Our fitters carry hand tools between bays in open boxes, and tools go missing overnight. We want a hand-pushed tool trolley that serves as a small bench by day and a locked store by night.

1. Volume is 3,000 a year. Aim for a works cost of 190 euros or less.
2. Four storage levels, counting the work surface on top. Each offers at least 450 x 250 mm, divided or not, and carries 20 kg, all four at once. The top also takes its 20 kg on a 100 mm square foot.
3. Work surface and handle lie 700 to 900 mm above the floor.
4. It parks in a bay 850 mm long and 550 mm wide, with everything that sticks out, however the wheels stand.
5. Empty mass is 25 kg at most, so that two people can lift it into a van.
6. One person steers it and parks it with a foot. The handle takes 250 N downward or forward, also from one hand near its end.
7. Floors are smooth concrete, with ramps of 1 in 10. Standing across a ramp with 20 kg on the top and nothing else aboard, it stays upright.
8. The front closes and locks with a key. Aisles are narrow: open or shut, the closure stands out no more than 20 mm from the body. The clear opening is at least 400 x 400 mm.
9. The closure moves with 35 N of hand force or less and stays where it is left.
10. With the front locked, a supervisor can see the contents from behind. No gap in the back passes a 25 mm ball.
11. It is used indoors, with oily hands and damp floors. No steel is left unprotected.
12. Our own fitters can reach a jammed closure with hand tools, without cutting anything.

The designer's answer:

**1. What the wheels and handle must carry**

Four levels at 20 kg plus about 21 kg of trolley make 101 kg, or 25 kg a castor. I choose castors rated at 50 kg, since an uneven floor won't share the load evenly. On the handle, the hard case is one hand near an end, which puts nearly all 250 N on one bracket.

**2. A front that opens into no aisle**

The body is 627 x 382 mm under a 635 x 390 mm top, with a front opening 508 mm wide between posts.
- Two hinged doors would swing out 254 mm; the limit is 20 mm.
- Two sliding doors uncover only half the opening. A clear 400 mm would need 800 mm between posts and a body of about 919 mm, too long for the bay.
- A shutter wound on a 30 mm barrel makes a coil at least 72 mm across (565 mm of curtain, 6 mm thick) and wants a spring. That costs height and money.

I choose a slatted curtain that runs up the front, under the worktop and down the back. It needs only a 51 mm header and no spring.

**3. Getting the curtain round two corners**

The slats are hollow PVC, 6 mm thick at 17 mm pitch, hinged by a bead in a socket. The bends have a radius of 32 mm, so each joint folds 2 x asin(8.5/32) = 31 degrees; the socket allows 34. A 20 mm pitch would need 36 degrees and bind.

Slats are 500.5 mm long between track floors 503 mm apart. They enter each track by 9.25 mm when centred and 8 mm when pushed to one side. Straight tracks are extruded aluminium. The bends are moulded acetal, which slides well and forms both corners in one piece.

Brush pile in the front tracks helps to hold the curtain part way: four strips x 0.56 m x 5 N/m = 11 N when shut. With friction in the bends, I estimate 26 to 28 N to lift.

**4. Stopping and locking it**

A finger pocket on the aluminium bottom bar serves both directions. Rubber buffers end the travel at 531 mm. A steel strip behind the bar sends a tongue through the sill, where the push lock's 8 mm pin enters it.

**5. Posts that do four jobs**

A square-tube frame would need added skins, track seats and shelf ledges. Instead, each post is one folded sheet, 1.21 mm thick, with a 35 mm rounded corner. Its 60 mm inward return carries the tracks and laps the shelf ends.

End panels, rails and shelves are 0.76 mm. Making the panels and shelves 1.21 mm as well would add over 2 kg. The shelves have hemmed rims 30 mm high: 200 N spread over 508 mm gives 12,700 N·mm, and the two long rims alone (228 mm³) see 56 MPa.

**6. Seeing in from behind**

Perforated sheet with 20 mm square holes at 25 mm pitch is 64% open. Welded mesh of 1.5 mm wire at 21.8 x 25 mm is 88% open, and its gaps are 20.3 x 23.5 mm. The mesh also guards the opened curtain.

**7. A top that must not touch the curtain**

The top is one ABS moulding with 3 mm walls, ribs and sunk screw cups. There is 9 mm between its ribs and the curtain. Ribs alone would sag by about that much under the 100 mm foot, by estimate, so two 12.7 mm square steel tubes cross from rail to rail. With 200 N at the middle of one, 200 x 346/4 = 17,300 N·mm over 172 mm³ gives 100 MPa, and the tube bends 0.8 mm.

**8. Handle and steering**

The bar is 22.2 mm steel tube at 788 mm height, with 46 mm for fingers beside the worktop. Each bracket is 30 x 4 mm strip. At its screw hole, 250 x 59.5/62.4 = 238 MPa, so S235 would yield and S355 holds. Strip of 3.42 mm would see 328 MPa, too thin a margin: a handle that folds on a ramp lets go of 100 kg.

Four swivel castors would drift sideways on a ramp. I put two rigid ones at the handle end and two swivels at the other. One swivel has a pedal that locks both wheel and swivel.

The castors stand 170 mm from the middle. At 140 mm they would fit wholly under the base, but a load near the top's edge would tip the trolley on a ramp. Their channels are therefore 420 mm long, pass through notches in the base's rim and hold the outer nuts. A castor at its rated 50 kg, with its wheel swung outward, bears 19 mm beyond the notch: 500 x 19/104 = 91 MPa with flanges 11 mm high. Flanges of 8.5 mm would see 153 MPa, and DC01 may yield at 140.

**9. Making 3,000 a year**

- *Sheet parts:* laser cut and folded, which avoids a die for each piece. Dividers are the exception: at four a trolley, 12,000 a year, they are stamped.
- *Body:* spot and arc welded in a jig, then powder coated at 80 µm with threads masked. Plastics go in after the oven. The handle is sawn tube with its brackets welded on, coated the same way.
- *Mesh and its strips:* welded together, then zinc plated. The bearers are zinc plated too.
- *Moulded:* worktop, top guides, pull and handle caps, with draft and cored sections.
- *Extruded and sawn:* slats, bottom bar and straight tracks.
- *Bought:* castors, lock, mesh panel, pile, buffers, screws, rivets and nuts.

**10. Order of assembly**

1. Press the inner castor nuts into the base and the outer ones into the castor channels; weld on the channels, corner fillers, bottom rail and sill.
2. Weld the nut plates into the handle posts and the worktop nuts into the end panels, while both can be reached. Weld the posts to the panels and stand both ends on the base.
3. Weld in the shelves with their dividers, then the top rails. Check the diagonals and coat.
4. Bolt on the castors.
5. Lower in the mesh and rivet it. Screw in the back tracks over its hooks, then the front tracks with their pile.
6. Fit buffers and lock.
7. Tape the backing strip to the bottom bar, slide on the slats, lay the curtain in its top guides and lower it in as one, with the lock open. Screw on the pull and the guides.
8. Bond the bearers into the worktop and screw it down, then screw on the capped handle.

**11. Check against the brief**

1. Cost: not costed, so the 190 euros isn't shown; price parts, labour and tooling before release. Laser and brake work, the springless shutter and the single top moulding serve it.
2. Storage: area met; the smallest levels are the shelves, about 503 x 293 mm inside their rims. Strength is met by sums for shelf rims (56 of 140 MPa) and bearers (100 of 235); spot welds, the floor sheet, the top rails' thin ledges under the bearers and the plastic top are to be tested.
3. Heights: met, 800 mm top and 788 mm handle.
4. Bay: met as drawn, about 735 x 525 mm with pedal and wheels swung to their worst; the pedal's reach, drawn as 110 mm from the swivel's axis, is to be checked on the castor bought; 135 mm still fits, but only about 100 mm once the castors move out as point 7 asks.
5. Mass: met at about 21 kg, the sum of the parts by rough densities, so weigh the first one.
6. Handle: bracket met, 238 against 355 MPa. The handle's welds, the post sheet round the screws, the brake and one person's steering are to be tested.
7. Ramp: not yet shown with the load standing wholly on the top, missed with it centred over the downhill edge. With swivels turned inward the wheel line passes 154 mm from the middle. With the centre of mass at about 650 mm, it tips at 13 degrees; the ramp is 6. On the ramp 154 - 65 = 89 mm is left, so the 20 kg, half of the total, may stand at most about 178 mm downhill of the middle. Castors 30 mm further in would leave 59 mm, and the load only 118 mm. At a corner over the swivels the line is about 145 mm out, and a 100 mm foot standing wholly on the top needs 145/2 + 65 = 138 mm; that is thin on an estimated height, so work that out for the tallest load, then try it on a ramp. A load centred over the edge still tips it: it needs 163 mm, so the castors must move out about 18 mm, with longer, deeper channels and a shorter pedal to fit the bay.
8. Closure: sizes met with the key taken out, locking missed. The pull's cross-head screws face outward and, undone, free the tongue; they must become security screws. The unlocked plunger stands out 13 mm. The opening is 482 mm wide and 494 mm high under the tongue.
9. Hand force and holding: to be tested; both rest on the assumed pile drag and friction. Near shut, about 13 N hangs against 11 N of pile; near open, the curtain's tail pulls it up with about 7 N against less than 1 N. If the bends don't hold the rest, the pile must be stiffer, and wider back tracks must take pile too.
10. Back: met, 20.3 mm; the shut curtain leaves the mesh clear.
11. Protection: the steel parts we make are coated or plated. Bolts, screws, washers and clinch nuts are bought zinc plated; the worktop's weld nuts are coated with the body. Missed at the weld nuts' masked threads and inside the capped handle tube, which stay bare: both must be waxed after coating. Wear, the welded laps and the insides of the bearers are to be tested.
12. Access: met; four security screws free the worktop from above, and with pull and guides unscrewed the curtain lifts out.

Trade-offs, and what they leave open:
- The open curtain passes 6 mm behind the shelf rims with no liner, so an overhanging tool will stop it; a thin liner that can be seen through must be added. At the front, the steel strip behind the bottom bar passes the rims by only 2.6 mm.
- The raised tongue leaves only 100 mm above the upper shelf's rim at the middle.
- Castor nuts stand 4 mm proud, and their bolts 5.7 mm in the floor tray and 6.9 mm on the channel ends outside, where M6 x 10 must replace them.
- The channel ends stand out 15 mm past the worktop, front and back, at ankle height; their lower corners are rounded, but they still need caps.
- Empty, a sideways push of about 40 N at the top lifts two wheels; a tipping test must show whether the base needs ballast, for which the mass limit leaves about 4 kg. That gives only 47 N; more takes wider-set castors.
- The lock sits in 0.76 mm sheet: it stops borrowing, not a crowbar. Ask the buyer if that will do.

design.py (build123d, millimetres) builds the pieces and their assembly, and ends with product, the parts list, where each made piece names the folder of its shop programs. Its other words: bodies: what moves as one, the first standing still; joins: how the copies of a body hold; joints: a tree, each at 0 in the pose drawn; after: joints that move first; holds_by: the pair that keeps a setting, or hand, or load; stops: copies that meet at the end of a range; loops: pins that close a linkage; rolls: how it runs on the floor; order: each copy with the way it comes from, and how far; show: about six seconds of the product at work; set: formed after fitting; along: threaded on before the wire is fixed; limp: a chain's hinge; carries: the load of its use; yearly: how many are made in a year; spec: the ratings, loads, sizes and flows of such a product; turn: leaves its place by turning; aside: pushed off its place meanwhile. Part 1 of 2:

FILE: design.py
"""Four-tray tool trolley: welded sheet-steel body, mesh back (-y), roller shutter in front (+y)."""
from math import asin, atan2, cos, degrees, hypot, radians, sin, tan

from build123d import *


# Sheet gauges; a tight bend has an inside radius of one thickness, a hem of half of one
THIN, STOUT, PLATE, HEAVY, BAR = 0.76, 1.21, 1.52, 2.28, 3.42

# Worktop
LENGTH, DEPTH, HEIGHT = 635, 390, 800
TOP_H, TOP_WALL, OVERHANG, TOP_LAP = 22, 3, 4, 2
BEARER, BEARER_WALL, BEARER_L, BEARER_X = 12.7, 1.2, 378, 92  # two square steel tubes carry it across the top rails
WELL, WELL_RIM = TOP_H - TOP_WALL - BEARER - TOP_LAP, 14  # shallow tray in the top
RIB, RIB_PITCH, RIBS = 1.8, 55, (11, 6)
TOP_SCREWS = (292, 1.5 * RIB_PITCH)  # +-x, +-y
CUP_D, CUP_WALL, CUP_FLOOR = 12, 1.8, 2.5  # the screws are sunk in cups and driven from above

# Body
END_X, FACE_Y = LENGTH / 2 - OVERHANG, DEPTH / 2 - OVERHANG
FLOOR_Z, TOP_Z = 100, HEIGHT - TOP_H + TOP_LAP
BODY_H, MID_Z = TOP_Z - FLOOR_Z, (TOP_Z + FLOOR_Z) / 2
CORNER_R = 35
WINDOW_X, SILL_Z, HEADER_Z = 254, 168, 729
PANEL_W, PANEL_SIDE, PANEL_LEDGE = 261, 11, 35
POST_RETURN = 60  # folded last, and the gooseneck clears the post's side
RAIL_DEPTH, RAIL_LIP, RAIL_FOOT, SILL_DEPTH, SILL_FOOT = 18, 10, 42, 47, 31
FILLER_GAP = 0.3  # round the plate that closes the foot of each post
BASE_L, BASE_W, BASE_H = 588, 372, 10
CHANNEL_W, CHANNEL_L, CHANNEL_H, NOTCH_GAP = 92, 420, 11, 1  # the channels pass through notches in the base's rim
SHELF_W, SHELF_H, SHELF_Z, HEM = 298, 30, (332, 532), 7
DIVIDER_X, DIVIDER_L, DIVIDER_H, DIVIDER_FOOT = 100, 290, 27, 15
CORNER_GAP, HEM_GAP = 0.3, 1.1  # at the ends of a tray's flanges, plain and hemmed

# Mesh
WIRE, UPRIGHTS, UPRIGHT_PITCH, CROSS_WIRES, CROSS_PITCH = 1.5, 24, 21.8, 23, 25
MESH_L, MESH_H, MESH_Z, WIRE_SINK = 506, 579, (SILL_Z + HEADER_Z) / 2, 0.3
HOOK, HOOK_GAP = 7.5, 1.8  # the level wires are turned in at both ends and caught behind the back tracks
STRIP_L, STRIP_W, STRIP_INSET = 505, 10, 5  # the upright wires are welded to two strips, riveted to the rails' lips
STRIP_Z = (SILL_Z - STRIP_INSET, HEADER_Z + STRIP_INSET)
RIVETS_X = [5 * n * UPRIGHT_PITCH for n in range(-2, 3)]  # each midway between two wires
LIP_Y = RAIL_DEPTH - FACE_Y
MESH_Y = LIP_Y + PLATE + WIRE / 2

# Shutter
FRONT_SLATS, SLAT_PITCH, SLAT_L = 32, 17, 500.5
SLATS, SLAT_T, SLAT_WALL = 53, 6, 0.8  # shut, the curtain's tail just shows under the top rail
BEAD, NECK, HINGE_PLAY = 3.7, 1, 0.25
FOLD_RANGE = (-3, 34)  # what the socket's mouth leaves the neck
SHOULDER, LEAD_IN = 2.5, (0.6, 1.6)  # a slat's shoulders are sloped to ride over the joints of the tracks
BUFFER_D, BUFFER_H, BUFFER_X = 8, 3, (200, 90)  # rubber stops, +-x on the sill and under the top rail
SHUT_Z, BOTTOM_BAR_H = SILL_Z + BUFFER_H, 21
CURTAIN_Y, BEND_R = 158, 32  # the curtain's path: up the front, under the top, down the back
BEND_Z = SHUT_Z + BOTTOM_BAR_H + FRONT_SLATS * SLAT_PITCH
GROOVE, TRACK_DEPTH, TRACK_WEB, TRACK_WALL, GUIDE_WALL = 7.2, 13, 2.5, 1.3, 2
TRACK_GAP, HEAD_SINK = 0.5, 0.15  # at each end of a track; of its screws under the groove's floor
PILE_W, PILE_H, PILE_SQUEEZE = 4.8, 3.5, 0.4
PILE_SEAT = SLAT_T / 2 + PILE_H - PILE_SQUEEZE
BACK_ROOM = 9  # inside the back tracks
TRACK_SCREWS_Z = (MID_Z - 240, MID_Z, MID_Z + 240)
GUIDE_SCREW = (CURTAIN_Y, 768)  # +-y, z: in the ears outside the bends, within reach from above
GUIDE_SLOT = 4.6  # lets the guide be set in line with the tracks
PULL_L, BACKING_H, PULL_Z = 240, 20, 11
PULL_SCREWS_X = [71 * (i - 1.5) for i in range(4)]
PULL_H, PULL_REACH, PULL_WALL = 25, 20, 2.5
STROKE = HEADER_Z - BUFFER_H - SHUT_Z - PULL_Z - PULL_H / 2

# Push lock in the sill, in the standard hole of 19 with flats of 16; its pin enters a tongue on the backing strip
LOCK_Z, LOCK_D, LOCK_FLATS, LOCK_L, LOCK_PLAY = 142, 19, 16, 28, 0.2
PLUNGER_D, LOCK_PIN, LOCK_REACH, LOCK_THROW = 13, 8, 42, 10
TONGUE_W, TONGUE_EYE, TONGUE_SLOT = 22, 12, (30, 6)

# Handle
HANDLE_X, HANDLE_Z, HANDLE_L, TUBE, TUBE_WALL = -375, 788, 322, 22.225, 1.2
BRACKET_Y, BRACKET_W, BRACKET_T, BRACKET_Z, HANDLE_SCREW_Z = 144.5, 30, 4, (725, 763), 744
CAP_D, CAP_H = 24, 4
CAP_PLUG, CAP_WALL, CAP_RINGS, RING_H = 14, 2, (3, 6.5, 10), 0.3
NUT_PLATE = (22, 70)  # spreads the handle's load inside the post

# Castors, 75 mm, with a plate for four M6 bolts
CASTOR_X, CASTOR_Y, WHEEL_D, TYRE_W, HUB_D, TRAIL = 233, 170, 75, 23, 56, 31
CASTOR_PLATE, CASTOR_HOLES, CASTOR_T = (80, 80), (60, 60), 2
NUT_Y = CASTOR_Y - CASTOR_HOLES[1] / 2, CASTOR_Y + CASTOR_HOLES[1] / 2  # inner nuts in the base, outer ones in the channels
CASTOR_Z = FLOOR_Z - STOUT - PLATE
FORK_GAP, AXLE_D, RACE_D, RACE_H, CROWN_Z = 28, 8, 50, 4, 86
# The front swivel castor's pedal locks both wheel and swivel; its long, low tread leaves room for a toe under the base
PEDAL_PIVOT, PEDAL_THROW, PEDAL_REACH, TREAD, TREAD_Z = (32, 82), 8, 110, (30, 60, 3), 50

# Holes
M6_CLEAR, M6_CLINCH, WASHER_T = 6.6, 8.7, 1.6
ST29_PILOT, ST29_CLEAR, ST29_HEAD, ST29_CONE = 2.2, 3.3, 5.5, 6.3  # ISO 7050 head, and its countersink to ISO 15065
M3, M3_CLEAR, M5_WELD, NUT_CLEAR = 3, 3.4, 7, 12
RIVET, RIVET_HOLE = 3.2, 3.3
M5_WIDE, RIVET_WIDE = 6.5, 4.2  # for the scatter of the welded body

STANDING, FROM_BACK = (Align.CENTER, Align.CENTER, Align.MIN), (Align.MIN, Align.CENTER)


def folded(points, t, radii=None):
    """Section of a folded sheet. The points run anticlockwise along its outside; radii are outside radii."""
    outer = [Vector(p) for p in points]
    radii = radii or [2 * t] * (len(outer) - 2)
    inward = [Vector(0, 0, 1).cross(b - a).normalized() for a, b in zip(outer, outer[1:])]
    inner = [p + (m + n) * t / (1 + m.dot(n)) for p, m, n in zip(outer, inward[:1] + inward, inward + inward[-1:])]
    with BuildSketch() as section:
        with BuildLine():
            FilletPolyline(outer, radius=radii)
            FilletPolyline(inner, radius=[r - t for r in radii])
            Line(outer[0], inner[0])
            Line(outer[-1], inner[-1])
        make_face()
    return section.sketch


def channel(width, height, t):
    return [(-width / 2, height), (-width / 2, 0), (width / 2, 0), (width / 2, height)], t


def hemmed(width):
    rim = [(width / 2, 0), (width / 2, SHELF_H), (width / 2 - HEM_W, SHELF_H), (width / 2 - HEM_W, SHELF_H - HEM)]
    return [(-u, z) for u, z in rim[::-1]] + rim, THIN, HEM_R + [2 * THIN] * 2 + HEM_R


def flange_length(outside, t, gap=CORNER_GAP):
    return outside - 4 * t - 2 * gap


def tray(across_x, across_y, gap=CORNER_GAP):
    """A tray with open corners, from its sections in XZ and YZ."""
    t = across_x[1]
    length, width = (2 * max(u for u, _ in s[0]) for s in (across_x, across_y))
    with BuildPart() as part:
        with BuildSketch():
            Rectangle(length - 4 * t, width - 4 * t)
        extrude(amount=t)
        for plane, section, span in ((Plane.XZ, across_x, width), (Plane.YZ, across_y, length)):
            with BuildSketch(plane):
                add(folded(*section))
            extrude(amount=flange_length(span, t, gap) / 2, both=True)
    return part.part


def double_d(play=0):
    with BuildSketch() as section:
        Circle((LOCK_D + play) / 2)
        Rectangle(LOCK_FLATS + play, 2 * LOCK_D, mode=Mode.INTERSECT)
    return section.sketch


def rail(section, rivet_z=None):
    """A folded rail between two posts, with holes in its lip for the mesh."""
    with BuildPart() as part:
        with BuildSketch(Plane.YZ):
            add(folded(*section))
        extrude(amount=WINDOW_X, both=True)
        if rivet_z:
            with Locations(Plane.XZ.offset(-RAIL_DEPTH)), Locations([(x, rivet_z) for x in RIVETS_X]):
                Hole(RIVET_HOLE / 2, depth=2 * THIN)
    return part.part


# Sections of the folded pieces
POST_X, POST_Y = WINDOW_X - END_X, PANEL_W / 2 - FACE_Y
POST = ([(-PANEL_SIDE, POST_Y), (0, POST_Y), (0, 0), (POST_X, 0), (POST_X, -POST_RETURN)],
        STOUT, [2 * STOUT, CORNER_R, 2 * STOUT])
LOW_H, HIGH_H = SILL_Z - FLOOR_Z, TOP_Z - HEADER_Z
HEM_W, HEM_R = 3 * THIN, [1.5 * THIN] * 2
# The bottom rail's foot turns up as a rim, which keeps what stands on the floor out of the curtain's way
BOTTOM_RAIL = ([(RAIL_DEPTH, LOW_H - RAIL_LIP), (RAIL_DEPTH, LOW_H), (0, LOW_H), (0, 0), (RAIL_FOOT, 0), (RAIL_FOOT, SHELF_H),
                (RAIL_FOOT - HEM_W, SHELF_H), (RAIL_FOOT - HEM_W, SHELF_H - HEM)], THIN, [2 * THIN] * 4 + HEM_R)
SILL = [(SILL_DEPTH, LOW_H - RAIL_LIP), (SILL_DEPTH, LOW_H), (0, LOW_H), (0, 0), (SILL_FOOT, 0)], THIN
TOP_RAIL = [(RAIL_DEPTH, HIGH_H), (0, HIGH_H), (0, 0), (RAIL_DEPTH, 0), (RAIL_DEPTH, RAIL_LIP)], THIN
BASE = channel(BASE_L, BASE_H, STOUT), channel(BASE_W, BASE_H, STOUT)
END_PANEL = channel(BODY_H, PANEL_LEDGE, THIN), channel(PANEL_W, PANEL_SIDE, THIN)
CASTOR_CHANNEL = channel(CHANNEL_W, CHANNEL_H, PLATE)
SHELF = hemmed(2 * WINDOW_X), hemmed(SHELF_W)
DIVIDER = ([(-DIVIDER_FOOT, 0), (0, 0), (0, DIVIDER_H), (-HEM_W, DIVIDER_H), (-HEM_W, DIVIDER_H - HEM)],
           THIN, [2 * THIN] + HEM_R)
ARM_RUN, ARM_RISE = -HANDLE_X - END_X, HANDLE_Z - BRACKET_Z[1]
ARM_ANGLE = atan2(ARM_RISE, ARM_RUN)
ARM_L = hypot(ARM_RUN, ARM_RISE) - TUBE / 2
KNEE_Z = BRACKET_Z[1] - BRACKET_Z[0] + BRACKET_T / 2 / cos(ARM_ANGLE)
ARM_END = (-ARM_L * cos(ARM_ANGLE) + BRACKET_T / 2 * sin(ARM_ANGLE),
           BRACKET_Z[1] - BRACKET_Z[0] + ARM_L * sin(ARM_ANGLE) + BRACKET_T / 2 * cos(ARM_ANGLE))
BRACKET = [(0, 0), (0, KNEE_Z), ARM_END], BRACKET_T
BRACKET_CORNER = 4


def make_post(handle_z=None):
    """Without the handle's hole it is symmetric about mid-height, and fits either corner one way up or the other."""
    with BuildPart() as part:
        with BuildSketch():
            add(folded(*POST))
        extrude(amount=BODY_H / 2, both=True)
        with Locations(Plane.YZ.offset(POST_X)):
            with Locations([(CURTAIN_Y - FACE_Y, z - MID_Z) for z in TRACK_SCREWS_Z]
                           + [(GUIDE_SCREW[0] - FACE_Y, s * (GUIDE_SCREW[1] - MID_Z)) for s in (1, -1)]):
                Hole(ST29_PILOT / 2, depth=2 * STOUT)
        if handle_z:
            with Locations(Plane.YZ), Locations((BRACKET_Y - FACE_Y, handle_z)):
                Hole(M6_CLEAR / 2, depth=2 * STOUT)
    return part.part


def make_back_handle_post():
    return make_post(HANDLE_SCREW_Z - MID_Z)


def make_front_handle_post():
    return make_post(MID_Z - HANDLE_SCREW_Z)


def make_corner_filler():
    """Lies on the base, over a castor nut, and locates its post; it has the post's origin."""
    inset, lip, ledge = STOUT + FILLER_GAP, -PANEL_SIDE - FILLER_GAP, POST_Y - 2 * THIN
    with BuildPart() as part:
        with BuildSketch() as plate:
            Polygon((-inset, -inset), (POST_X + inset, -inset), (POST_X + inset, ledge), (lip, ledge), (lip, POST_Y + inset),
                    (-inset, POST_Y + inset), align=None)
            outward = Axis((0, 0, 0), (1, 1, 0))
            fillet(plate.vertices().sort_by(outward)[:-1], 1.2)
            fillet(plate.vertices().sort_by(outward)[-1], CORNER_R - inset)
            with Locations((CASTOR_X + CASTOR_HOLES[0] / 2 - END_X, NUT_Y[0] - FACE_Y)):
                Circle(NUT_CLEAR / 2, mode=Mode.SUBTRACT)
        extrude(amount=THIN)
    return part.part


def make_nut_plate():
    with BuildPart() as part:
        with BuildSketch():
            RectangleRounded(*NUT_PLATE, 3)
            Circle(M6_CLINCH / 2, mode=Mode.SUBTRACT)
        extrude(amount=HEAVY)
    return part.part


def make_end_panel():
    with BuildPart() as part:
        add(tray(*END_PANEL))
        with Locations(Plane.YZ.offset(BODY_H / 2)), Locations([(s * TOP_SCREWS[1], END_X - TOP_SCREWS[0]) for s in (1, -1)]):
            Hole(M5_WELD / 2, depth=2 * THIN)
    return part.part


def make_base():
    with BuildPart() as part:
        add(tray(*BASE))
        with GridLocations(2 * CASTOR_X, 2 * NUT_Y[0], 2, 2), GridLocations(CASTOR_HOLES[0], 0, 2, 1):
            Hole(M6_CLINCH / 2)
        # notches for the channels, cut back past the bend
        with GridLocations(2 * CASTOR_X, BASE_W, 2, 2):
            Box(CHANNEL_W + 2 * NOTCH_GAP, 6 * STOUT, 4 * BASE_H, mode=Mode.SUBTRACT)
    return part.part


def make_castor_channel():
    with BuildPart() as part:
        with BuildSketch(Plane.XZ):
            add(folded(*CASTOR_CHANNEL))
        extrude(amount=CHANNEL_L / 2, both=True)
        fillet(part.edges().filter_by(Axis.X).group_by(Axis.Z)[-1], 5)
        for y, d in zip(NUT_Y, (M6_CLEAR, M6_CLINCH)):
            with GridLocations(0, 2 * y, 1, 2), GridLocations(CASTOR_HOLES[0], 0, 2, 1):
                Hole(d / 2)
    return part.part


def make_bottom_rail():
    return rail(BOTTOM_RAIL, LOW_H - STRIP_INSET)


def make_top_rail():
    return rail(TOP_RAIL, STRIP_INSET)


def make_sill():
    with BuildPart() as part:
        add(rail(SILL))
        with BuildSketch(Plane.XZ), Locations((0, LOCK_Z - FLOOR_Z)):
            add(double_d(LOCK_PLAY))
        extrude(amount=-THIN, mode=Mode.SUBTRACT)
        with BuildSketch(Plane.XY.offset(LOW_H)), Locations((0, FACE_Y - CURTAIN_Y + (SLAT_T + BAR) / 2)):
            SlotOverall(*TONGUE_SLOT)
        extrude(amount=-THIN, mode=Mode.SUBTRACT)
    return part.part


def make_shelf():
    return tray(*SHELF, HEM_GAP)


def make_divider():
    with BuildPart() as part:
        with BuildSketch(Plane.XZ):
            add(folded(*DIVIDER))
        extrude(amount=DIVIDER_L / 2, both=True)
    return part.part


def facing_down(z):
    return Plane((0, 0, z), x_dir=(1, 0, 0), z_dir=(0, 0, -1))


def make_worktop():
    ceiling = TOP_H - TOP_WALL

    def outline(inset):
        return RectangleRounded(LENGTH - 2 * inset, DEPTH - 2 * inset, CORNER_R + OVERHANG - inset)

    with BuildPart() as part:
        with BuildSketch():
            add(outline(0))
        extrude(amount=TOP_H, taper=1)
        fillet(part.edges().group_by(Axis.Z)[-1], 3)
        with BuildSketch():
            add(outline(TOP_WALL))
        extrude(amount=ceiling, taper=1, mode=Mode.SUBTRACT)
        fillet(part.edges().filter_by_position(Axis.Z, ceiling - 0.1, ceiling + 0.01), 1)
        # underside of the well
        with BuildSketch(facing_down(ceiling)):
            add(outline(WELL_RIM - TOP_WALL / 2))
        extrude(amount=WELL, taper=35)
        # ribs that bear on the body, rounded at their roots, and notched for the bearers
        with BuildSketch(mode=Mode.PRIVATE) as rib:
            Polygon((0, TOP_LAP), (RIB / 2 - 0.12, TOP_LAP), (RIB / 2, ceiling - WELL), (RIB, ceiling - WELL),
                    (RIB + 0.1, ceiling), (0, ceiling), align=None)
            fillet(rib.vertices().group_by(Axis.Y)[1].sort_by(Axis.X)[0], 0.75)
            mirror(about=Plane.YZ)
        for plane, span, count in ((Plane.XZ, DEPTH, RIBS[0]), (Plane.YZ, LENGTH, RIBS[1])):
            with BuildSketch(plane):
                with GridLocations(RIB_PITCH, 0, count, 1):
                    add(rib.sketch)
            extrude(amount=(span - TOP_WALL) / 2, both=True)
        rib_h = ceiling - WELL - TOP_LAP
        with BuildSketch(Plane.XY.offset(TOP_LAP)), GridLocations(2 * BEARER_X, 0, 2, 1):
            Rectangle(BEARER + 0.8, RIBS[1] * RIB_PITCH)
        extrude(amount=rib_h, taper=1, mode=Mode.SUBTRACT)
        # four cups for the screws
        with GridLocations(2 * TOP_SCREWS[0], 2 * TOP_SCREWS[1], 2, 2):
            with Locations((0, 0, TOP_LAP)):
                Cone(CUP_D / 2 + CUP_WALL, CUP_D / 2 + CUP_WALL + 0.25, rib_h, align=STANDING)
                Cylinder(M5_WIDE / 2, CUP_FLOOR, align=STANDING, mode=Mode.SUBTRACT)
            with Locations((0, 0, TOP_LAP + CUP_FLOOR)):
                Cone(CUP_D / 2, CUP_D / 2 + 0.4, TOP_H, align=STANDING, mode=Mode.SUBTRACT)
        # the well
        with BuildSketch(facing_down(TOP_H)):
            add(outline(WELL_RIM))
        extrude(amount=WELL, taper=35, mode=Mode.SUBTRACT)
    return part.part


def make_bearer():
    with BuildPart() as part:
        with BuildSketch():
            RectangleRounded(BEARER, BEARER, 2 * BEARER_WALL)
            offset(amount=-BEARER_WALL, mode=Mode.SUBTRACT)
        extrude(amount=BEARER_L / 2, both=True)
    return part.part


def make_mesh():
    """Bought as a panel; the upright wires stand on y = 0, the level ones are welded on before them."""
    x, y = MESH_L / 2, WIRE_SINK - WIRE
    with BuildPart() as level:
        with BuildLine() as path:
            FilletPolyline((-x, y + HOOK), (-x, y), (x, y), (x, y + HOOK), radius=WIRE)
        with BuildSketch(path.line ^ 0):
            Circle(WIRE / 2)
        sweep()
    with BuildPart() as part:
        with GridLocations(UPRIGHT_PITCH, 0, UPRIGHTS, 1):
            Cylinder(WIRE / 2, MESH_H)
        with Locations([(0, 0, (i - (CROSS_WIRES - 1) / 2) * CROSS_PITCH) for i in range(CROSS_WIRES)]):
            add(level.part, clean=False)
    return part.part


def make_mesh_strip():
    with BuildPart() as part:
        with BuildSketch():
            RectangleRounded(STRIP_L, STRIP_W, 1)
            with Locations([(x, 0) for x in RIVETS_X]):
                Circle(RIVET_WIDE / 2, mode=Mode.SUBTRACT)
        extrude(amount=PLATE)
    return part.part


def socket_section(bottom, low, top, wall):
    """Body of a slat from bottom up to the socket, which is centred at top; it is hollow from low on."""
    bore = BEAD / 2 + HINGE_PLAY
    with BuildSketch() as section:
        with Locations((0, (bottom + top) / 2)):
            Rectangle(SLAT_T, top - bottom)
        with Locations((0, top)):
            Circle(SLAT_T / 2)
            Circle(bore, mode=Mode.SUBTRACT)
        # the mouth's sides lie against the next slat's neck at the two ends of its fold
        half = (FOLD_RANGE[1] - FOLD_RANGE[0]) / 2
        with Locations(Pos(0, top) * Rot(Z=sum(FOLD_RANGE) / 2)):
            Trapezoid(NECK / cos(radians(half)) + 2 * SLAT_T * tan(radians(half)) + 0.1, SLAT_T, 90 - half,
                      rotation=180, align=(Align.CENTER, Align.MAX), mode=Mode.SUBTRACT)
        fillet(section.vertices().filter_by_position(Axis.Y, top + 0.5, top + SLAT_T), 0.2)
        high = top - SLAT_T / 2
        with Locations((0, (low + high) / 2)):
            RectangleRounded(SLAT_T - 2 * wall, high - low, 0.6, mode=Mode.SUBTRACT)
    return section.sketch

def make_slat():
    """The bead lies on the x axis; the socket, one pitch higher, takes the next slat's bead."""
    with BuildPart() as part:
        with BuildSketch(Plane.YZ) as section:
            add(socket_section(SHOULDER, 4.2, SLAT_PITCH, SLAT_WALL))
            for s in (1, -1):
                Polygon((s * SLAT_T / 2, SHOULDER), (s * SLAT_T / 2, SHOULDER + LEAD_IN[1]),
                        (s * (SLAT_T / 2 - LEAD_IN[0]), SHOULDER), align=None, mode=Mode.SUBTRACT)
            Circle(SLAT_T / 2 + 0.4, mode=Mode.SUBTRACT)
            Rectangle(NECK, 4, align=(Align.CENTER, Align.MIN))
            Circle(BEAD / 2)
            Circle(BEAD / 2 - SLAT_WALL, mode=Mode.SUBTRACT)
            fillet(section.vertices().filter_by(lambda v: abs(abs(v.X) - NECK / 2) < 0.01 and v.Y < 4), 0.2)
        extrude(amount=SLAT_L / 2, both=True)
    return part.part


def make_bottom_bar():
    with BuildPart() as part:
        with BuildSketch(Plane.YZ) as section:
            add(socket_section(0, 1.2, BOTTOM_BAR_H, 1.2))
            fillet(section.vertices().group_by(Axis.Y)[0], 1)
            # a web between the walls takes the clamping of the pull's screws
            with Locations((0, PULL_Z)):
                Rectangle(SLAT_T, M3_CLEAR + 2)
        extrude(amount=SLAT_L / 2, both=True)
        with Locations(Plane.XZ), Locations([(x, PULL_Z) for x in PULL_SCREWS_X]):
            Hole(M3_CLEAR / 2)
    return part.part

def make_pull():
    """A finger pocket: its upper wall lifts the shutter, its lower wall draws it down. Its back lies on z = 0."""
    with BuildPart() as part:
        with BuildSketch():
            RectangleRounded(PULL_L, PULL_H, 4)
        extrude(amount=PULL_REACH, taper=1)
        fillet(part.edges().group_by(Axis.Z)[-1], 0.8)
        with BuildSketch(facing_down(PULL_REACH)):
            RectangleRounded(PULL_L - 2 * PULL_WALL, PULL_H - 2 * PULL_WALL, 1.5)
        extrude(amount=PULL_REACH - PULL_WALL, taper=0.5, mode=Mode.SUBTRACT)
        fillet(part.faces().filter_by(Plane.XY).sort_by(Axis.Z)[1].edges(), 0.6)
        with Locations([(x, 0) for x in PULL_SCREWS_X]):
            Hole(M3_CLEAR / 2)
    return part.part


def make_backing_strip():
    """Its tongue passes through the sill and takes the lock's pin."""
    drop = SHUT_Z + PULL_Z - LOCK_Z
    with BuildPart() as part:
        with BuildSketch() as plate:
            Rectangle(PULL_L, BACKING_H)
            Rectangle(TONGUE_W, drop, align=(Align.CENTER, Align.MAX))
            fillet(plate.vertices().filter_by_position(Axis.Y, -BACKING_H, BACKING_H), 2)
            with Locations((0, -drop)):
                Circle(TONGUE_W / 2)
                Circle(TONGUE_EYE / 2, mode=Mode.SUBTRACT)
            with Locations([(x, 0) for x in PULL_SCREWS_X]):
                Circle(M3 / 2, mode=Mode.SUBTRACT)
        extrude(amount=BAR)
    return part.part


def track(room, bottom, flange=0):
    """A channel whose two lips guide the slats. Its back lies on x = 0, it opens toward +x, and its middle screw is at z = 0."""
    with BuildPart() as part:
        with BuildSketch(Plane.XY.offset(bottom + TRACK_GAP - MID_Z)) as section:
            Rectangle(TRACK_DEPTH, room + 2 * TRACK_WALL, align=FROM_BACK)
            if flange:
                with Locations((HOOK_GAP, 0)):
                    Rectangle(TRACK_WALL, flange, align=(Align.MIN, Align.MAX))
            with Locations((TRACK_WEB, 0)):
                Rectangle(TRACK_DEPTH, GROOVE, align=FROM_BACK, mode=Mode.SUBTRACT)
                Rectangle(TRACK_DEPTH - TRACK_WEB - TRACK_WALL, room, align=FROM_BACK, mode=Mode.SUBTRACT)
            fillet(section.vertices(), 0.4)
        extrude(amount=HEADER_Z - bottom - 2 * TRACK_GAP)
        with Locations(Plane.YZ.offset(TRACK_WEB)), Locations([(0, z - MID_Z) for z in TRACK_SCREWS_Z]):
            CounterSinkHole(ST29_CLEAR / 2, ST29_CONE / 2 + HEAD_SINK, counter_sink_angle=90)
    return part.part


def make_front_track():
    """A strip of pile lies behind each lip."""
    return track(2 * PILE_SEAT, SILL_Z)


def make_back_track():
    """Its flange backs the mesh and catches the hooks. Turned end for end, it fits the other side."""
    return track(BACK_ROOM, 2 * MID_Z - HEADER_Z, flange=-MESH_Y - WIRE / 2 - CURTAIN_Y)


def make_top_guide():
    """Both bends and the level run of one track; its back lies on z = 0 and its lower edge on y = 0."""
    lead, out, foot = BEND_Z - HEADER_Z, (GROOVE + GUIDE_WALL) / 2, GUIDE_WALL / 2 + 0.8
    with BuildPart() as part:
        with BuildSketch():
            with Locations((0, lead + BEND_R + out + foot + 0.2)):
                RectangleRounded(2 * (CURTAIN_Y + out + foot + 0.2), 2 * BEND_R, 4, align=(Align.CENTER, Align.MAX))
        extrude(amount=TRACK_WEB, taper=1)
        # outer and inner wall; the inner bends are wider, to leave room for the slats' chords
        for side, radius in ((out, BEND_R + out), (-out, BEND_R - out + lead - 1)):
            x, y = CURTAIN_Y + side, lead + BEND_R + side
            with BuildLine() as path:
                FilletPolyline((x, -1), (x, y), (-x, y), (-x, -1), radius=radius)
            with BuildSketch(Plane.XZ.offset(1).shift_origin((x, -1, 0))) as wall:
                Polygon((0, 1), (foot, 1), (foot, TRACK_WEB), (GUIDE_WALL / 2, TRACK_WEB),
                        (GUIDE_WALL / 2 - 0.1, TRACK_DEPTH), (0, TRACK_DEPTH), align=None)
                fillet(wall.vertices().group_by(Axis.Y)[1].sort_by(Axis.X)[0], 0.6)
                mirror(about=Plane.YZ)
            sweep(path=path.line)
        split(bisect_by=Plane.XZ.rotated((-0.5, 0, 0)), keep=Keep.BOTTOM)
        with BuildSketch():
            with Locations((0, GUIDE_SCREW[1] - HEADER_Z)), GridLocations(2 * GUIDE_SCREW[0], 0, 2, 1):
                SlotOverall(GUIDE_SLOT, ST29_CLEAR)
        extrude(amount=TRACK_WEB, mode=Mode.SUBTRACT)
    return part.part


def make_handle_bar():
    with BuildPart() as part:
        with BuildSketch():
            Circle(TUBE / 2)
            Circle(TUBE / 2 - TUBE_WALL, mode=Mode.SUBTRACT)
        extrude(amount=HANDLE_L / 2, both=True)
    return part.part


def make_handle_bracket():
    with BuildPart() as part:
        with BuildSketch(Plane.XZ):
            add(folded(*BRACKET))
        extrude(amount=BRACKET_W / 2, both=True)
        fillet(part.edges().filter_by(Axis.X).group_by(Axis.Z)[0], BRACKET_CORNER)
        with Locations(Plane.YZ), Locations((0, HANDLE_SCREW_Z - BRACKET_Z[0])):
            Hole(M6_CLEAR / 2, depth=2 * BRACKET_T)
    return part.part


def make_handle_cap():
    """The head stands on z = 0; the soft plug below has three rings, 0.8 larger than the tube's bore."""
    plug = (TUBE - 2 * TUBE_WALL + 0.8) / 2 - RING_H
    with BuildPart() as part:
        with BuildSketch(Plane.XZ) as section:
            Polygon((0, CAP_H - CAP_WALL), (plug - CAP_WALL - 0.3, CAP_H - CAP_WALL), (plug - CAP_WALL, -CAP_PLUG),
                    (plug - 0.6, -CAP_PLUG), (plug, -CAP_PLUG + 2), (plug, 0), (CAP_D / 2, 0),
                    (CAP_D / 2 - 0.1, CAP_H), (0, CAP_H), align=None)
            fillet(section.vertices().group_by(Axis.Y)[-1].sort_by(Axis.X)[-1], 2.5)
            with Locations([(plug + RING_H - 1.2, -z) for z in CAP_RINGS]):
                Circle(1.2)
        revolve(axis=Axis.Z)
    return part.part


# Bought castors, each standing on z = 0 about its own upright axis
def castor_plate():
    with BuildPart() as part:
        with BuildSketch(Plane.XY.offset(CASTOR_Z)):
            RectangleRounded(*CASTOR_PLATE, 6)
            with GridLocations(*CASTOR_HOLES, 2, 2):
                Circle(M6_CLEAR / 2, mode=Mode.SUBTRACT)
        extrude(amount=-CASTOR_T)
    return part.part


def fork(top_edge, axle_x, nose_r):
    """Two legs from their top edge down round the axle, with the axle bolt and its nut."""
    with BuildPart() as part:
        for side in (1, -1):
            with BuildSketch(Plane.XZ.offset(side * FORK_GAP / 2)):
                with BuildLine():
                    Polyline(top_edge)
                    CenterArc((axle_x, WHEEL_D / 2), nose_r, 180, 180)
                make_hull()
            extrude(amount=side * CASTOR_T)
            with BuildSketch(Plane.XZ.offset(side * (FORK_GAP / 2 + CASTOR_T))):
                with Locations((axle_x, WHEEL_D / 2)):
                    RegularPolygon(6.5, 6, major_radius=False)
            extrude(amount=side * 5)
        with Locations((axle_x, 0, WHEEL_D / 2)):
            Cylinder(AXLE_D / 2, FORK_GAP, rotation=(90, 0, 0))
    return part.part


def make_rigid_fork():
    under = CASTOR_Z - CASTOR_T
    with BuildPart() as part:
        add(castor_plate())
        add(fork([(-CASTOR_PLATE[0] / 2, under), (CASTOR_PLATE[0] / 2, under)], 0, 17))
    return part.part


def make_swivel_plate():
    with BuildPart() as part:
        add(castor_plate())
        with BuildSketch(Plane.XY.offset(CASTOR_Z - CASTOR_T)):
            Circle(RACE_D / 2 - 2)
        extrude(amount=-RACE_H)
    return part.part


def make_swivel_fork():
    with BuildPart() as part:
        with BuildSketch(Plane.XY.offset(CROWN_Z)):
            Circle(RACE_D / 2)
        extrude(amount=CASTOR_Z - CASTOR_T - RACE_H - CROWN_Z)
        add(fork([(-9, CROWN_Z), (TRAIL + 6, CROWN_Z)], TRAIL, 9))
    return part.part


def make_brake_pedal():
    """About its pivot: a shoe over the tyre, and an arm that comes down behind the wheel to the tread."""
    tip, top = PEDAL_REACH - PEDAL_PIVOT[0], TREAD_Z - PEDAL_PIVOT[1]
    heel = tip - TREAD[0]
    with BuildPart() as part:
        with BuildSketch(Plane.XZ):
            Polygon((-4, 3), (-4, -3), (12, -3), (22, -13), (27, -11), (22, -1), (33, -1),
                    (heel, top - TREAD[2]), (heel + 4, top - TREAD[2]), (36, 3), align=None)
        extrude(amount=FORK_GAP / 2, both=True)
        with BuildSketch(Plane.XY.offset(top)), Locations(((heel + tip) / 2, 0)):
            RectangleRounded(*TREAD[:2], 5)
        extrude(amount=-TREAD[2])
    return part.part


def make_wheel_hub():
    """A pressed rim, and within it a thread guard on each side."""
    with BuildPart() as part:
        with BuildSketch(Plane.XY):
            Polygon((AXLE_D / 2 + 0.1, 0), (HUB_D / 2, 0), (HUB_D / 2, 11), (26, 11), (25, 5), (22, 5), (22, 11), (20, 12.5),
                    (9, 12.5), (8, FORK_GAP / 2 - 0.3), (AXLE_D / 2 + 0.1, FORK_GAP / 2 - 0.3), align=None)
            mirror(about=Plane.XZ)
        revolve(axis=Axis.Y)
    return part.part


def make_tyre():
    with BuildPart() as part:
        with BuildSketch(Plane.XY) as section:
            with Locations((HUB_D / 2, 0)):
                Rectangle((WHEEL_D - HUB_D) / 2, TYRE_W, align=FROM_BACK)
            fillet(section.vertices().group_by(Axis.X)[-1], 5)
        revolve(axis=Axis.Y)
    return part.part


# Bought lock; the sill's face is z = 0, and the plunger is pushed home
def make_lock_body():
    with BuildPart() as part:
        with BuildSketch():
            add(double_d())
        extrude(amount=-LOCK_L)
        Cone(11.5, 10, 2.5, align=STANDING)
        with Locations((0, 0, 2.5)):
            CounterBoreHole(LOCK_PIN / 2 + 0.1, PLUNGER_D / 2 + 0.1, LOCK_L)
    return part.part


def make_lock_plunger():
    with BuildPart() as part:
        add(standard((0, -LOCK_REACH), (LOCK_PIN / 2 - 1, -LOCK_REACH), (LOCK_PIN / 2, 1 - LOCK_REACH), (LOCK_PIN / 2, 2.5 - LOCK_L),
                     (PLUNGER_D / 2, 2.5 - LOCK_L), (PLUNGER_D / 2, 3), (0, 3)))
        Box(2, 7, 20, mode=Mode.SUBTRACT)
    return part.part


def standard(*profile):
    with BuildPart() as part:
        with BuildSketch(Plane.XZ):
            Polygon(*profile, align=None)
        revolve(axis=Axis.Z)
    return part.part


def tapping_screw(d, length):
    return standard((0, -length), (0.1 * d, -length), (d / 2, 0.8 * d - length), (d / 2, 0), (0.95 * d, 0),
                    (0.95 * d, 0.48 * d), (0.62 * d, 0.83 * d), (0, 0.83 * d))


def make_track_screw():
    return standard((0, -9.5), (0.3, -9.5), (1.45, -7.2), (1.45, -1.7), (ST29_HEAD / 2, -0.4), (ST29_HEAD / 2, 0), (0, 0))


def button_screw(d, length, head):
    return standard((0, -length), (d / 2, -length), (d / 2, 0), (head / 2, 0), (head / 2, 0.08 * d), (0.45 * head, 0.22 * d),
                    (0.2 * head, 0.55 * d), (0, 0.55 * d))


def hex_nut(d, flats, height):
    with BuildPart() as part:
        with BuildSketch():
            RegularPolygon(flats / 2, 6, major_radius=False)
            Circle(d / 2, mode=Mode.SUBTRACT)
        extrude(amount=height)
    return part.part


def make_mesh_rivet():
    """As set, through strip and lip."""
    grip = PLATE + THIN
    return standard((0, -grip - 3), (RIVET / 2, -grip - 3), (2.3, -grip - 1), (2.3, -grip), (RIVET / 2, -grip), (RIVET / 2, 0),
                    (3.25, 0), (3.25, 0.3), (1.5, 1), (0, 1))


def make_buffer():
    return standard((0, -BUFFER_H), (0.42 * BUFFER_D, -BUFFER_H), (BUFFER_D / 2, 0), (0, 0))


def make_pile_strip():
    """Its backing lies on y = 0."""
    with BuildPart() as part:
        Box(PILE_W, PILE_H, HEADER_Z - SILL_Z - 2 * TRACK_GAP, align=(Align.CENTER, Align.MIN, Align.CENTER))
    return part.part


def make_pull_screw():
    return standard((0, -12), (1.5, -12), (1.5, 0), (2.8, 0), (2.8, 1.1), (1.7, 2.4), (0, 2.4))


def make_clinch_nut():
    return standard((3, -0.9), (M6_CLINCH / 2, -0.9), (M6_CLINCH / 2, 0), (5.5, 0), (5.5, 4), (3, 4))


def make_washer():
    return standard((3.2, 0), (6, 0), (6, WASHER_T), (3.2, WASHER_T))


def make_castor_bolt():
    with BuildPart() as part:
        with BuildSketch():
            RegularPolygon(5, 6, major_radius=False)
        extrude(amount=4)
        Cylinder(3, 12, align=(Align.CENTER, Align.CENTER, Align.MAX))
    return part.part


def folds(lift):
    """The angle at each hinge of the curtain: a slat takes the mean heading of the stretch of track that it covers."""
    bend = SLAT_PITCH * 45 / degrees(asin(SLAT_PITCH / 2 / BEND_R))

    def heading_integral(s):
        return sum(45 * (max(s - start, 0) ** 2 - max(s - start - bend, 0) ** 2) / bend
                   for start in (0, bend + 2 * (CURTAIN_Y - BEND_R)))

    at = [heading_integral(lift + (i - FRONT_SLATS) * SLAT_PITCH) for i in range(-1, SLATS + 1)]
    return [(a - 2 * b + c) / SLAT_PITCH for a, b, c in zip(at, at[1:], at[2:])]


SHUT = folds(0)
SLAT_PLACES, tail = [], Pos(0, CURTAIN_Y, SHUT_Z + BOTTOM_BAR_H)
for angle in SHUT:
    SLAT_PLACES.append(tail * Rot(X=angle))
    tail = SLAT_PLACES[-1] * Pos(Z=SLAT_PITCH)

CASTORS = [Pos(sx * CASTOR_X, sy * CASTOR_Y) for sx in (-1, 1) for sy in (-1, 1)]
FORKS = CASTORS[:3] + [CASTORS[3] * Rot(Z=-90)]
WHEELS = [place * Pos(trail, 0, WHEEL_D / 2) for place, trail in zip(FORKS, (0, 0, TRAIL, TRAIL))]
PEDAL = FORKS[3] * Pos(PEDAL_PIVOT[0], 0, PEDAL_PIVOT[1])
SIDES = (-1, 1)

if __name__ == "__main__":
    post, panel, top_rail, shelf, divider = make_post(), make_end_panel(), make_top_rail(), make_shelf(), make_divider()
    castor_channel, filler, bearer = make_castor_channel(), make_corner_filler(), make_bearer()
    back_track, front_track, guide, slat = make_back_track(), make_front_track(), make_top_guide(), make_slat()
    strip, rivet, pile, buffer, nut_plate = make_mesh_strip(), make_mesh_rivet(), make_pile_strip(), make_buffer(), make_nut_plate()
    bracket, cap, handle_screw = make_handle_bracket(), make_handle_cap(), button_screw(6, 12, 10.5)
    rigid_fork, swivel_plate, swivel_fork = make_rigid_fork(), make_swivel_plate(), make_swivel_fork()
    hub, tyre, bolt, washer, nut = make_wheel_hub(), make_tyre(), make_castor_bolt(), make_washer(), make_clinch_nut()
    track_screw, sheet_screw = make_track_screw(), tapping_screw(2.9, 9.5)
    pull_screw, top_screw, weld_nut = make_pull_screw(), button_screw(5, 10, 9.5), hex_nut(5, 10, 4)
    # the inner eight come first
    bolt_holes = sorted([c * h for c in CASTORS for h in GridLocations(*CASTOR_HOLES, 2, 2)],
                        key=lambda p: abs(p.position.Y) > CASTOR_Y)
    top_holes = GridLocations(2 * TOP_SCREWS[0], 2 * TOP_SCREWS[1], 2, 2).locations
    pull_place, lock_place = Pos(0, CURTAIN_Y, SHUT_Z + PULL_Z), Pos(0, FACE_Y, LOCK_Z) * Rot(X=-90)
    pile_x = WINDOW_X - TRACK_DEPTH + TRACK_WALL + 0.5 + PILE_W / 2
    assembly = Compound(children=[
        Pos(Z=FLOOR_Z) * Rot(X=180) * make_base(),  # Base-1
        *[Pos(s * CASTOR_X, 0, FLOOR_Z - STOUT) * Rot(X=180) * castor_channel for s in SIDES],  # Castor channel
        *[Rot(Z=a) * place * filler for a in (0, 180) for place in (Pos(END_X, FACE_Y, FLOOR_Z), Pos(END_X, -FACE_Y, FLOOR_Z + THIN) * Rot(X=180))],  # Corner filler
        Pos(END_X, -FACE_Y, MID_Z) * Rot(X=180) * post,  # Post-1
        Pos(END_X, FACE_Y, MID_Z) * post,  # Post-2
        Pos(-END_X, -FACE_Y, MID_Z) * Rot(Z=180) * make_back_handle_post(),  # Back handle post-1
        Pos(-END_X, FACE_Y, MID_Z) * Rot(Y=180) * make_front_handle_post(),  # Front handle post-1
        *[Rot(Z=a) * Pos(END_X, 0, MID_Z) * Rot(Y=-90) * panel for a in (180, 0)],  # End panel
        Pos(0, -FACE_Y, FLOOR_Z) * make_bottom_rail(),  # Bottom rail-1
        Pos(0, FACE_Y, FLOOR_Z) * Rot(Z=180) * make_sill(),  # Sill-1
        *[Rot(Z=a) * Pos(0, -FACE_Y, HEADER_Z) * top_rail for a in (0, 180)],  # Top rail
        *[Pos(Z=z) * shelf for z in SHELF_Z],  # Shelf
        *[Rot(Z=a) * Pos(DIVIDER_X, 0, z + THIN) * divider for z in SHELF_Z for a in (180, 0)],  # Divider
        Pos(Z=HEIGHT - TOP_H) * make_worktop(),  # Worktop-1
        *[Pos(s * BEARER_X, 0, TOP_Z + BEARER / 2) * Rot(X=90) * bearer for s in SIDES],  # Bearer
        *[p * Pos(Z=TOP_Z + CUP_FLOOR) * top_screw for p in top_holes],  # Worktop screw
        *[p * Pos(Z=TOP_Z - THIN) * Rot(X=180) * weld_nut for p in top_holes],  # Worktop nut
        *[Pos(0, LIP_Y, z) * Rot(X=-90) * strip for z in STRIP_Z],  # Mesh strip
        Pos(0, MESH_Y, MESH_Z) * make_mesh(),  # Mesh-1
        *[Pos(x, LIP_Y + PLATE, z) * Rot(X=-90) * rivet for z in STRIP_Z for x in RIVETS_X],  # Mesh rivet
        *[Pos(s * WINDOW_X, -CURTAIN_Y, MID_Z) * Rot(Y=90 + 90 * s) * back_track for s in SIDES],  # Back track
        *[Pos(s * WINDOW_X, CURTAIN_Y, MID_Z) * Rot(Z=90 + 90 * s) * front_track for s in SIDES],  # Front track
        *[Pos(s * pile_x, CURTAIN_Y + sy * PILE_SEAT, MESH_Z) * Rot(Z=90 + 90 * sy) * pile for s in SIDES for sy in SIDES],  # Pile strip
        *[Pos(s * (WINDOW_X - TRACK_WEB + HEAD_SINK), y, z) * Rot(Y=-90 * s) * track_screw for s in SIDES for y in (-CURTAIN_Y, CURTAIN_Y) for z in TRACK_SCREWS_Z],  # Track screw
        *[Pos(s * WINDOW_X, 0, HEADER_Z) * Rot(Z=-90 * s) * Rot(X=90) * guide for s in SIDES],  # Top guide
        *[Pos(s * (WINDOW_X - TRACK_WEB), sy * GUIDE_SCREW[0], GUIDE_SCREW[1]) * Rot(Y=-90 * s) * sheet_screw for s in SIDES for sy in SIDES],  # Guide screw
        *[Pos(s * BUFFER_X[0], CURTAIN_Y, SILL_Z) * Rot(X=180) * buffer for s in SIDES],  # Buffer
        *[Pos(s * BUFFER_X[1], 2 + BUFFER_D / 2 - LIP_Y, HEADER_Z) * buffer for s in SIDES],  # Buffer
        lock_place * make_lock_body(),  # Lock body-1
        lock_place * make_lock_plunger(),  # Lock plunger-1
        lock_place * Pos(Z=-THIN) * Rot(X=180) * hex_nut(LOCK_D, 22, 3),  # Lock nut-1
        Pos(0, CURTAIN_Y, SHUT_Z) * make_bottom_bar(),  # Bottom bar-1
        *[place * slat for place in SLAT_PLACES],  # Slat
        pull_place * Rot(90, 180, 0) * Pos(Z=SLAT_T / 2) * make_pull(),  # Pull-1
        pull_place * Rot(X=90) * Pos(Z=SLAT_T / 2) * make_backing_strip(),  # Backing strip-1
        *[pull_place * Rot(X=-90) * Pos(x, 0, SLAT_T / 2 + PULL_WALL) * pull_screw for x in PULL_SCREWS_X],  # Pull screw
        Pos(HANDLE_X, 0, HANDLE_Z) * Rot(X=90) * make_handle_bar(),  # Handle bar-1
        *[Pos(-END_X, s * BRACKET_Y, BRACKET_Z[0]) * bracket for s in SIDES],  # Handle bracket
        *[Pos(HANDLE_X, s * HANDLE_L / 2, HANDLE_Z) * Rot(X=-90 * s) * cap for s in SIDES],  # Handle cap

        *[Pos(-END_X - BRACKET_T, s * BRACKET_Y, HANDLE_SCREW_Z) * Rot(Y=-90) * handle_screw for s in SIDES],  # Handle screw
        *[Pos(STOUT - END_X, s * BRACKET_Y, HANDLE_SCREW_Z) * Rot(0, 90, 90) * nut_plate for s in SIDES],  # Nut plate
        *[Pos(STOUT + HEAVY - END_X, s * BRACKET_Y, HANDLE_SCREW_Z) * Rot(Y=90) * nut for s in SIDES],  # Handle nut
        *[p * rigid_fork for p in CASTORS[:2]],  # Rigid fork
        *[p * swivel_plate for p in CASTORS[2:]],  # Swivel plate
        *[p * swivel_fork for p in FORKS[2:]],  # Swivel fork
        PEDAL * make_brake_pedal(),  # Brake pedal-1
        *[p * hub for p in WHEELS],  # Wheel hub
        *[p * tyre for p in WHEELS],  # Tyre
        *[p * Pos(Z=FLOOR_Z) * nut for p in bolt_holes[:8]],  # Castor nut
        *[p * Pos(Z=FLOOR_Z - STOUT) * nut for p in bolt_holes[8:]],  # Castor nut
        *[p * Pos(Z=CASTOR_Z - CASTOR_T - WASHER_T) * washer for p in bolt_holes],  # Washer
        *[p * Pos(Z=CASTOR_Z - CASTOR_T - WASHER_T) * Rot(X=180) * bolt for p in bolt_holes],  # Castor bolt
    ])


def copies(name, count, first=1):
    return [f"{name}-{i}" for i in range(first, first + count)]


def made(folder, material, finish):
    return {"folder": folder, "material": material, "finish": finish}


def put(names, way=None, travel=None):
    step = {"put": [names] if isinstance(names, str) else names}
    return {**step, "from": way, "travel": travel} if way else step


UP, DOWN, LEFT, RIGHT, BACK, FRONT = [0, 0, 1], [0, 0, -1], [-1, 0, 0], [1, 0, 0], [0, -1, 0], [0, 1, 0]
STEEL, MILD_STEEL, STRONG_STEEL, ALUMINIUM = "steel DC01", "mild steel S235", "structural steel S355", "aluminium 6063-T6"
GREEN, GREY = "#045c40 paint", "#a0a0a0"

CASTOR = ("castor set: two rigid, one swivel, one swivel with total lock and long pedal; "
          "75 mm rubber wheels, plates 80 x 80, holes 60 x 60, 50 kg each")
LOCK = "keyed push lock for sliding doors, M19 x 1, pin 8, throw 10"
LEFT_POSTS, RIGHT_POSTS = ["Back handle post-1", "Front handle post-1"], copies("Post", 2)
BACK_POSTS, FRONT_POSTS = zip(LEFT_POSTS, RIGHT_POSTS)
CURTAIN = ["bottom bar"] + [f"slat {i}" for i in range(1, SLATS + 1)]
OPENING = [{f"fold {i + 1}": round(a - SHUT[i], 3) for i, a in enumerate(folds(lift)[:-1])}
           for lift in (1 + (STROKE - 2) * k / 98 for k in range(99))]

product = {
    "name": "Four-tray tool trolley with roller shutter",
    "yearly": 3000,
    "pieces": {
        **{name: made(name.lower().replace(" ", "_"), STEEL, GREEN) for name in (
            "Base", "Castor channel", "Corner filler", "Post", "Back handle post", "Front handle post", "End panel",
            "Nut plate", "Bottom rail", "Sill", "Top rail", "Shelf", "Divider")},
        "Worktop": made("worktop", "ABS", "#262626 plastic"),
        "Bearer": made("bearer", MILD_STEEL, "zinc steel"),
        "Mesh strip": made("mesh_strip", STEEL, "zinc steel"),
        # Bought bare, and zinc plated with its strips
        "Mesh": {"bought": "welded wire mesh panel 506 x 579 with turned-in sides, pitch 21.8 x 25, wire 1.5", "material": "steel", "finish": "zinc steel"},
        "Back track": made("back_track", ALUMINIUM, GREEN),
        "Front track": made("front_track", ALUMINIUM, f"{GREY} paint"),
        "Top guide": made("top_guide", "acetal (POM)", f"{GREY} plastic"),
        "Bottom bar": made("bottom_bar", ALUMINIUM, f"{GREY} paint"),
        "Slat": made("slat", "PVC", f"{GREY} plastic"),
        "Pull": made("pull", "ABS", "black plastic"),
        "Backing strip": made("backing_strip", MILD_STEEL, "black paint"),
        "Handle bar": made("handle_bar", MILD_STEEL, GREEN),
        "Handle bracket": made("handle_bracket", STRONG_STEEL, GREEN),
        "Handle cap": made("handle_cap", "TPE", "black plastic"),
        **{name: {"bought": CASTOR, "material": "steel", "finish": "zinc steel", "grams": grams} for name, grams in (
            ("Rigid fork", 180), ("Swivel plate", 110), ("Swivel fork", 150), ("Brake pedal", 60), ("Wheel hub", 60))},
        "Tyre": {"bought": CASTOR, "material": "rubber", "finish": "black rubber", "grams": 50},
        "Lock body": {"bought": LOCK, "material": "zinc", "finish": "chrome",
                      "threads": [{"male": True, "d": LOCK_D, "pitch": 1, "from": [0, 0, 0], "to": [0, 0, -LOCK_L]}]},
        "Lock plunger": {"bought": LOCK, "material": "zinc", "finish": "chrome"},
        "Lock nut": {"bought": "thin nut M19 x 1", "material": "steel", "finish": "zinc steel",
                     "threads": [{"male": False, "d": LOCK_D, "pitch": 1, "from": [0, 0, 0], "to": [0, 0, 3]}]},
        "Pile strip": {"bought": "self-adhesive brush pile strip 4.8 x 3.5, drag 5 N a metre", "material": "felt", "finish": "grey felt"},
        "Buffer": {"bought": "FOOT 8x3"},
        "Castor bolt": {"bought": "ISO4017 M6x12 with locking patch"},
        "Washer": {"bought": "ISO7089 M6"},
        "Castor nut": {"bought": "CLINCH M6"},
        "Handle nut": {"bought": "CLINCH M6"},
        "Handle screw": {"bought": "ISO7380 M6x12 with locking patch", "finish": "zinc steel"},
        "Worktop screw": {"bought": "ISO7380 M5x10 with security pin and locking patch", "finish": "zinc steel"},
        "Worktop nut": {"bought": "DIN929 M5 weld nut", "material": "steel", "finish": GREEN,
                        "threads": [{"male": False, "d": 5, "pitch": 0.8, "from": [0, 0, 0], "to": [0, 0, 4]}]},
        "Pull screw": {"bought": "ISO7045 M3x12 with locking patch"},
        "Mesh rivet": {"bought": "ISO15979 blind rivet 3.2x6", "material": "steel", "finish": "zinc steel", "set": True},
        "Guide screw": {"bought": "TAPPING 2.9x9.5"},
        "Track screw": {"bought": "ISO7050 ST2.9x9.5 countersunk tapping screw", "material": "steel", "finish": "zinc steel",
                        "threads": [{"male": True, "d": 2.9, "pitch": -1.1, "from": [0, 0, -1.7], "to": [0, 0, -9.5]}]},
    },
    "bodies": {
        "frame": ["Base-1"],
        "bottom bar": ["Bottom bar-1", "Pull-1", "Backing strip-1", *copies("Pull screw", 4)],
        **{f"slat {i}": [f"Slat-{i}"] for i in range(1, SLATS + 1)},
        "fork 3": ["Swivel fork-1"], "fork 4": ["Swivel fork-2"], "pedal": ["Brake pedal-1"], "plunger": ["Lock plunger-1"],
        **{f"wheel {i}": [f"Wheel hub-{i}", f"Tyre-{i}"] for i in range(1, 5)},
    },
    "joins": [
        # spot welds on laps
        *[[c, "Base-1", "weld"] for c in copies("Castor channel", 2) + copies("Corner filler", 4) + copies("End panel", 2)],
        *[[r, "Base-1", "weld"] for r in ("Bottom rail-1", "Sill-1")],
        *[[p, f"End panel-{i}", "weld"] for i, posts in enumerate((LEFT_POSTS, RIGHT_POSTS), 1) for p in posts],
        *[[s, p, "weld"] for s in copies("Shelf", 2) for p in LEFT_POSTS + RIGHT_POSTS],
        *[[d, f"Shelf-{1 + i // 2}", "weld"] for i, d in enumerate(copies("Divider", 4))],
        *[[n, p, "weld"] for n, p in zip(copies("Nut plate", 2), LEFT_POSTS)],
        # projection welds: the nuts, and every upright wire at both ends
        *[[n, f"End panel-{1 + i // 2}", "weld"] for i, n in enumerate(copies("Worktop nut", 4))],
        *[[s, "Mesh-1", "weld"] for s in copies("Mesh strip", 2)],
        # short arc welds
        *[[p, "Base-1", "weld"] for p in LEFT_POSTS + RIGHT_POSTS],
        *[[r, p, "weld"] for r in ("Bottom rail-1", "Top rail-1") for p in BACK_POSTS],
        *[[r, p, "weld"] for r in ("Sill-1", "Top rail-2") for p in FRONT_POSTS],
        *[[b, "Handle bar-1", "weld"] for b in copies("Handle bracket", 2)],
        # clinched nuts and ringed plugs
        *[[n, "Base-1", "press"] for n in copies("Castor nut", 8)],
        *[[n, f"Castor channel-{1 + i // 4}", "press"] for i, n in enumerate(copies("Castor nut", 8, 9))],
        *[[f"Handle nut-{i}", f"Nut plate-{i}", "press"] for i in (1, 2)],
        *[[c, "Handle bar-1", "press"] for c in copies("Handle cap", 2)],
        # blind rivets
        *[[r, "Bottom rail-1" if i < len(RIVETS_X) else "Top rail-1", "stake"] for i, r in enumerate(copies("Mesh rivet", 10))],
        # elastic adhesive under the worktop; pile and buffers are self-adhesive
        *[[b, "Worktop-1", "glue"] for b in copies("Bearer", 2)],
        *[[p, f"Front track-{1 + i // 2}", "glue"] for i, p in enumerate(copies("Pile strip", 4))],
        *[[b, "Sill-1" if i < 2 else "Top rail-2", "glue"] for i, b in enumerate(copies("Buffer", 4))],
    ],
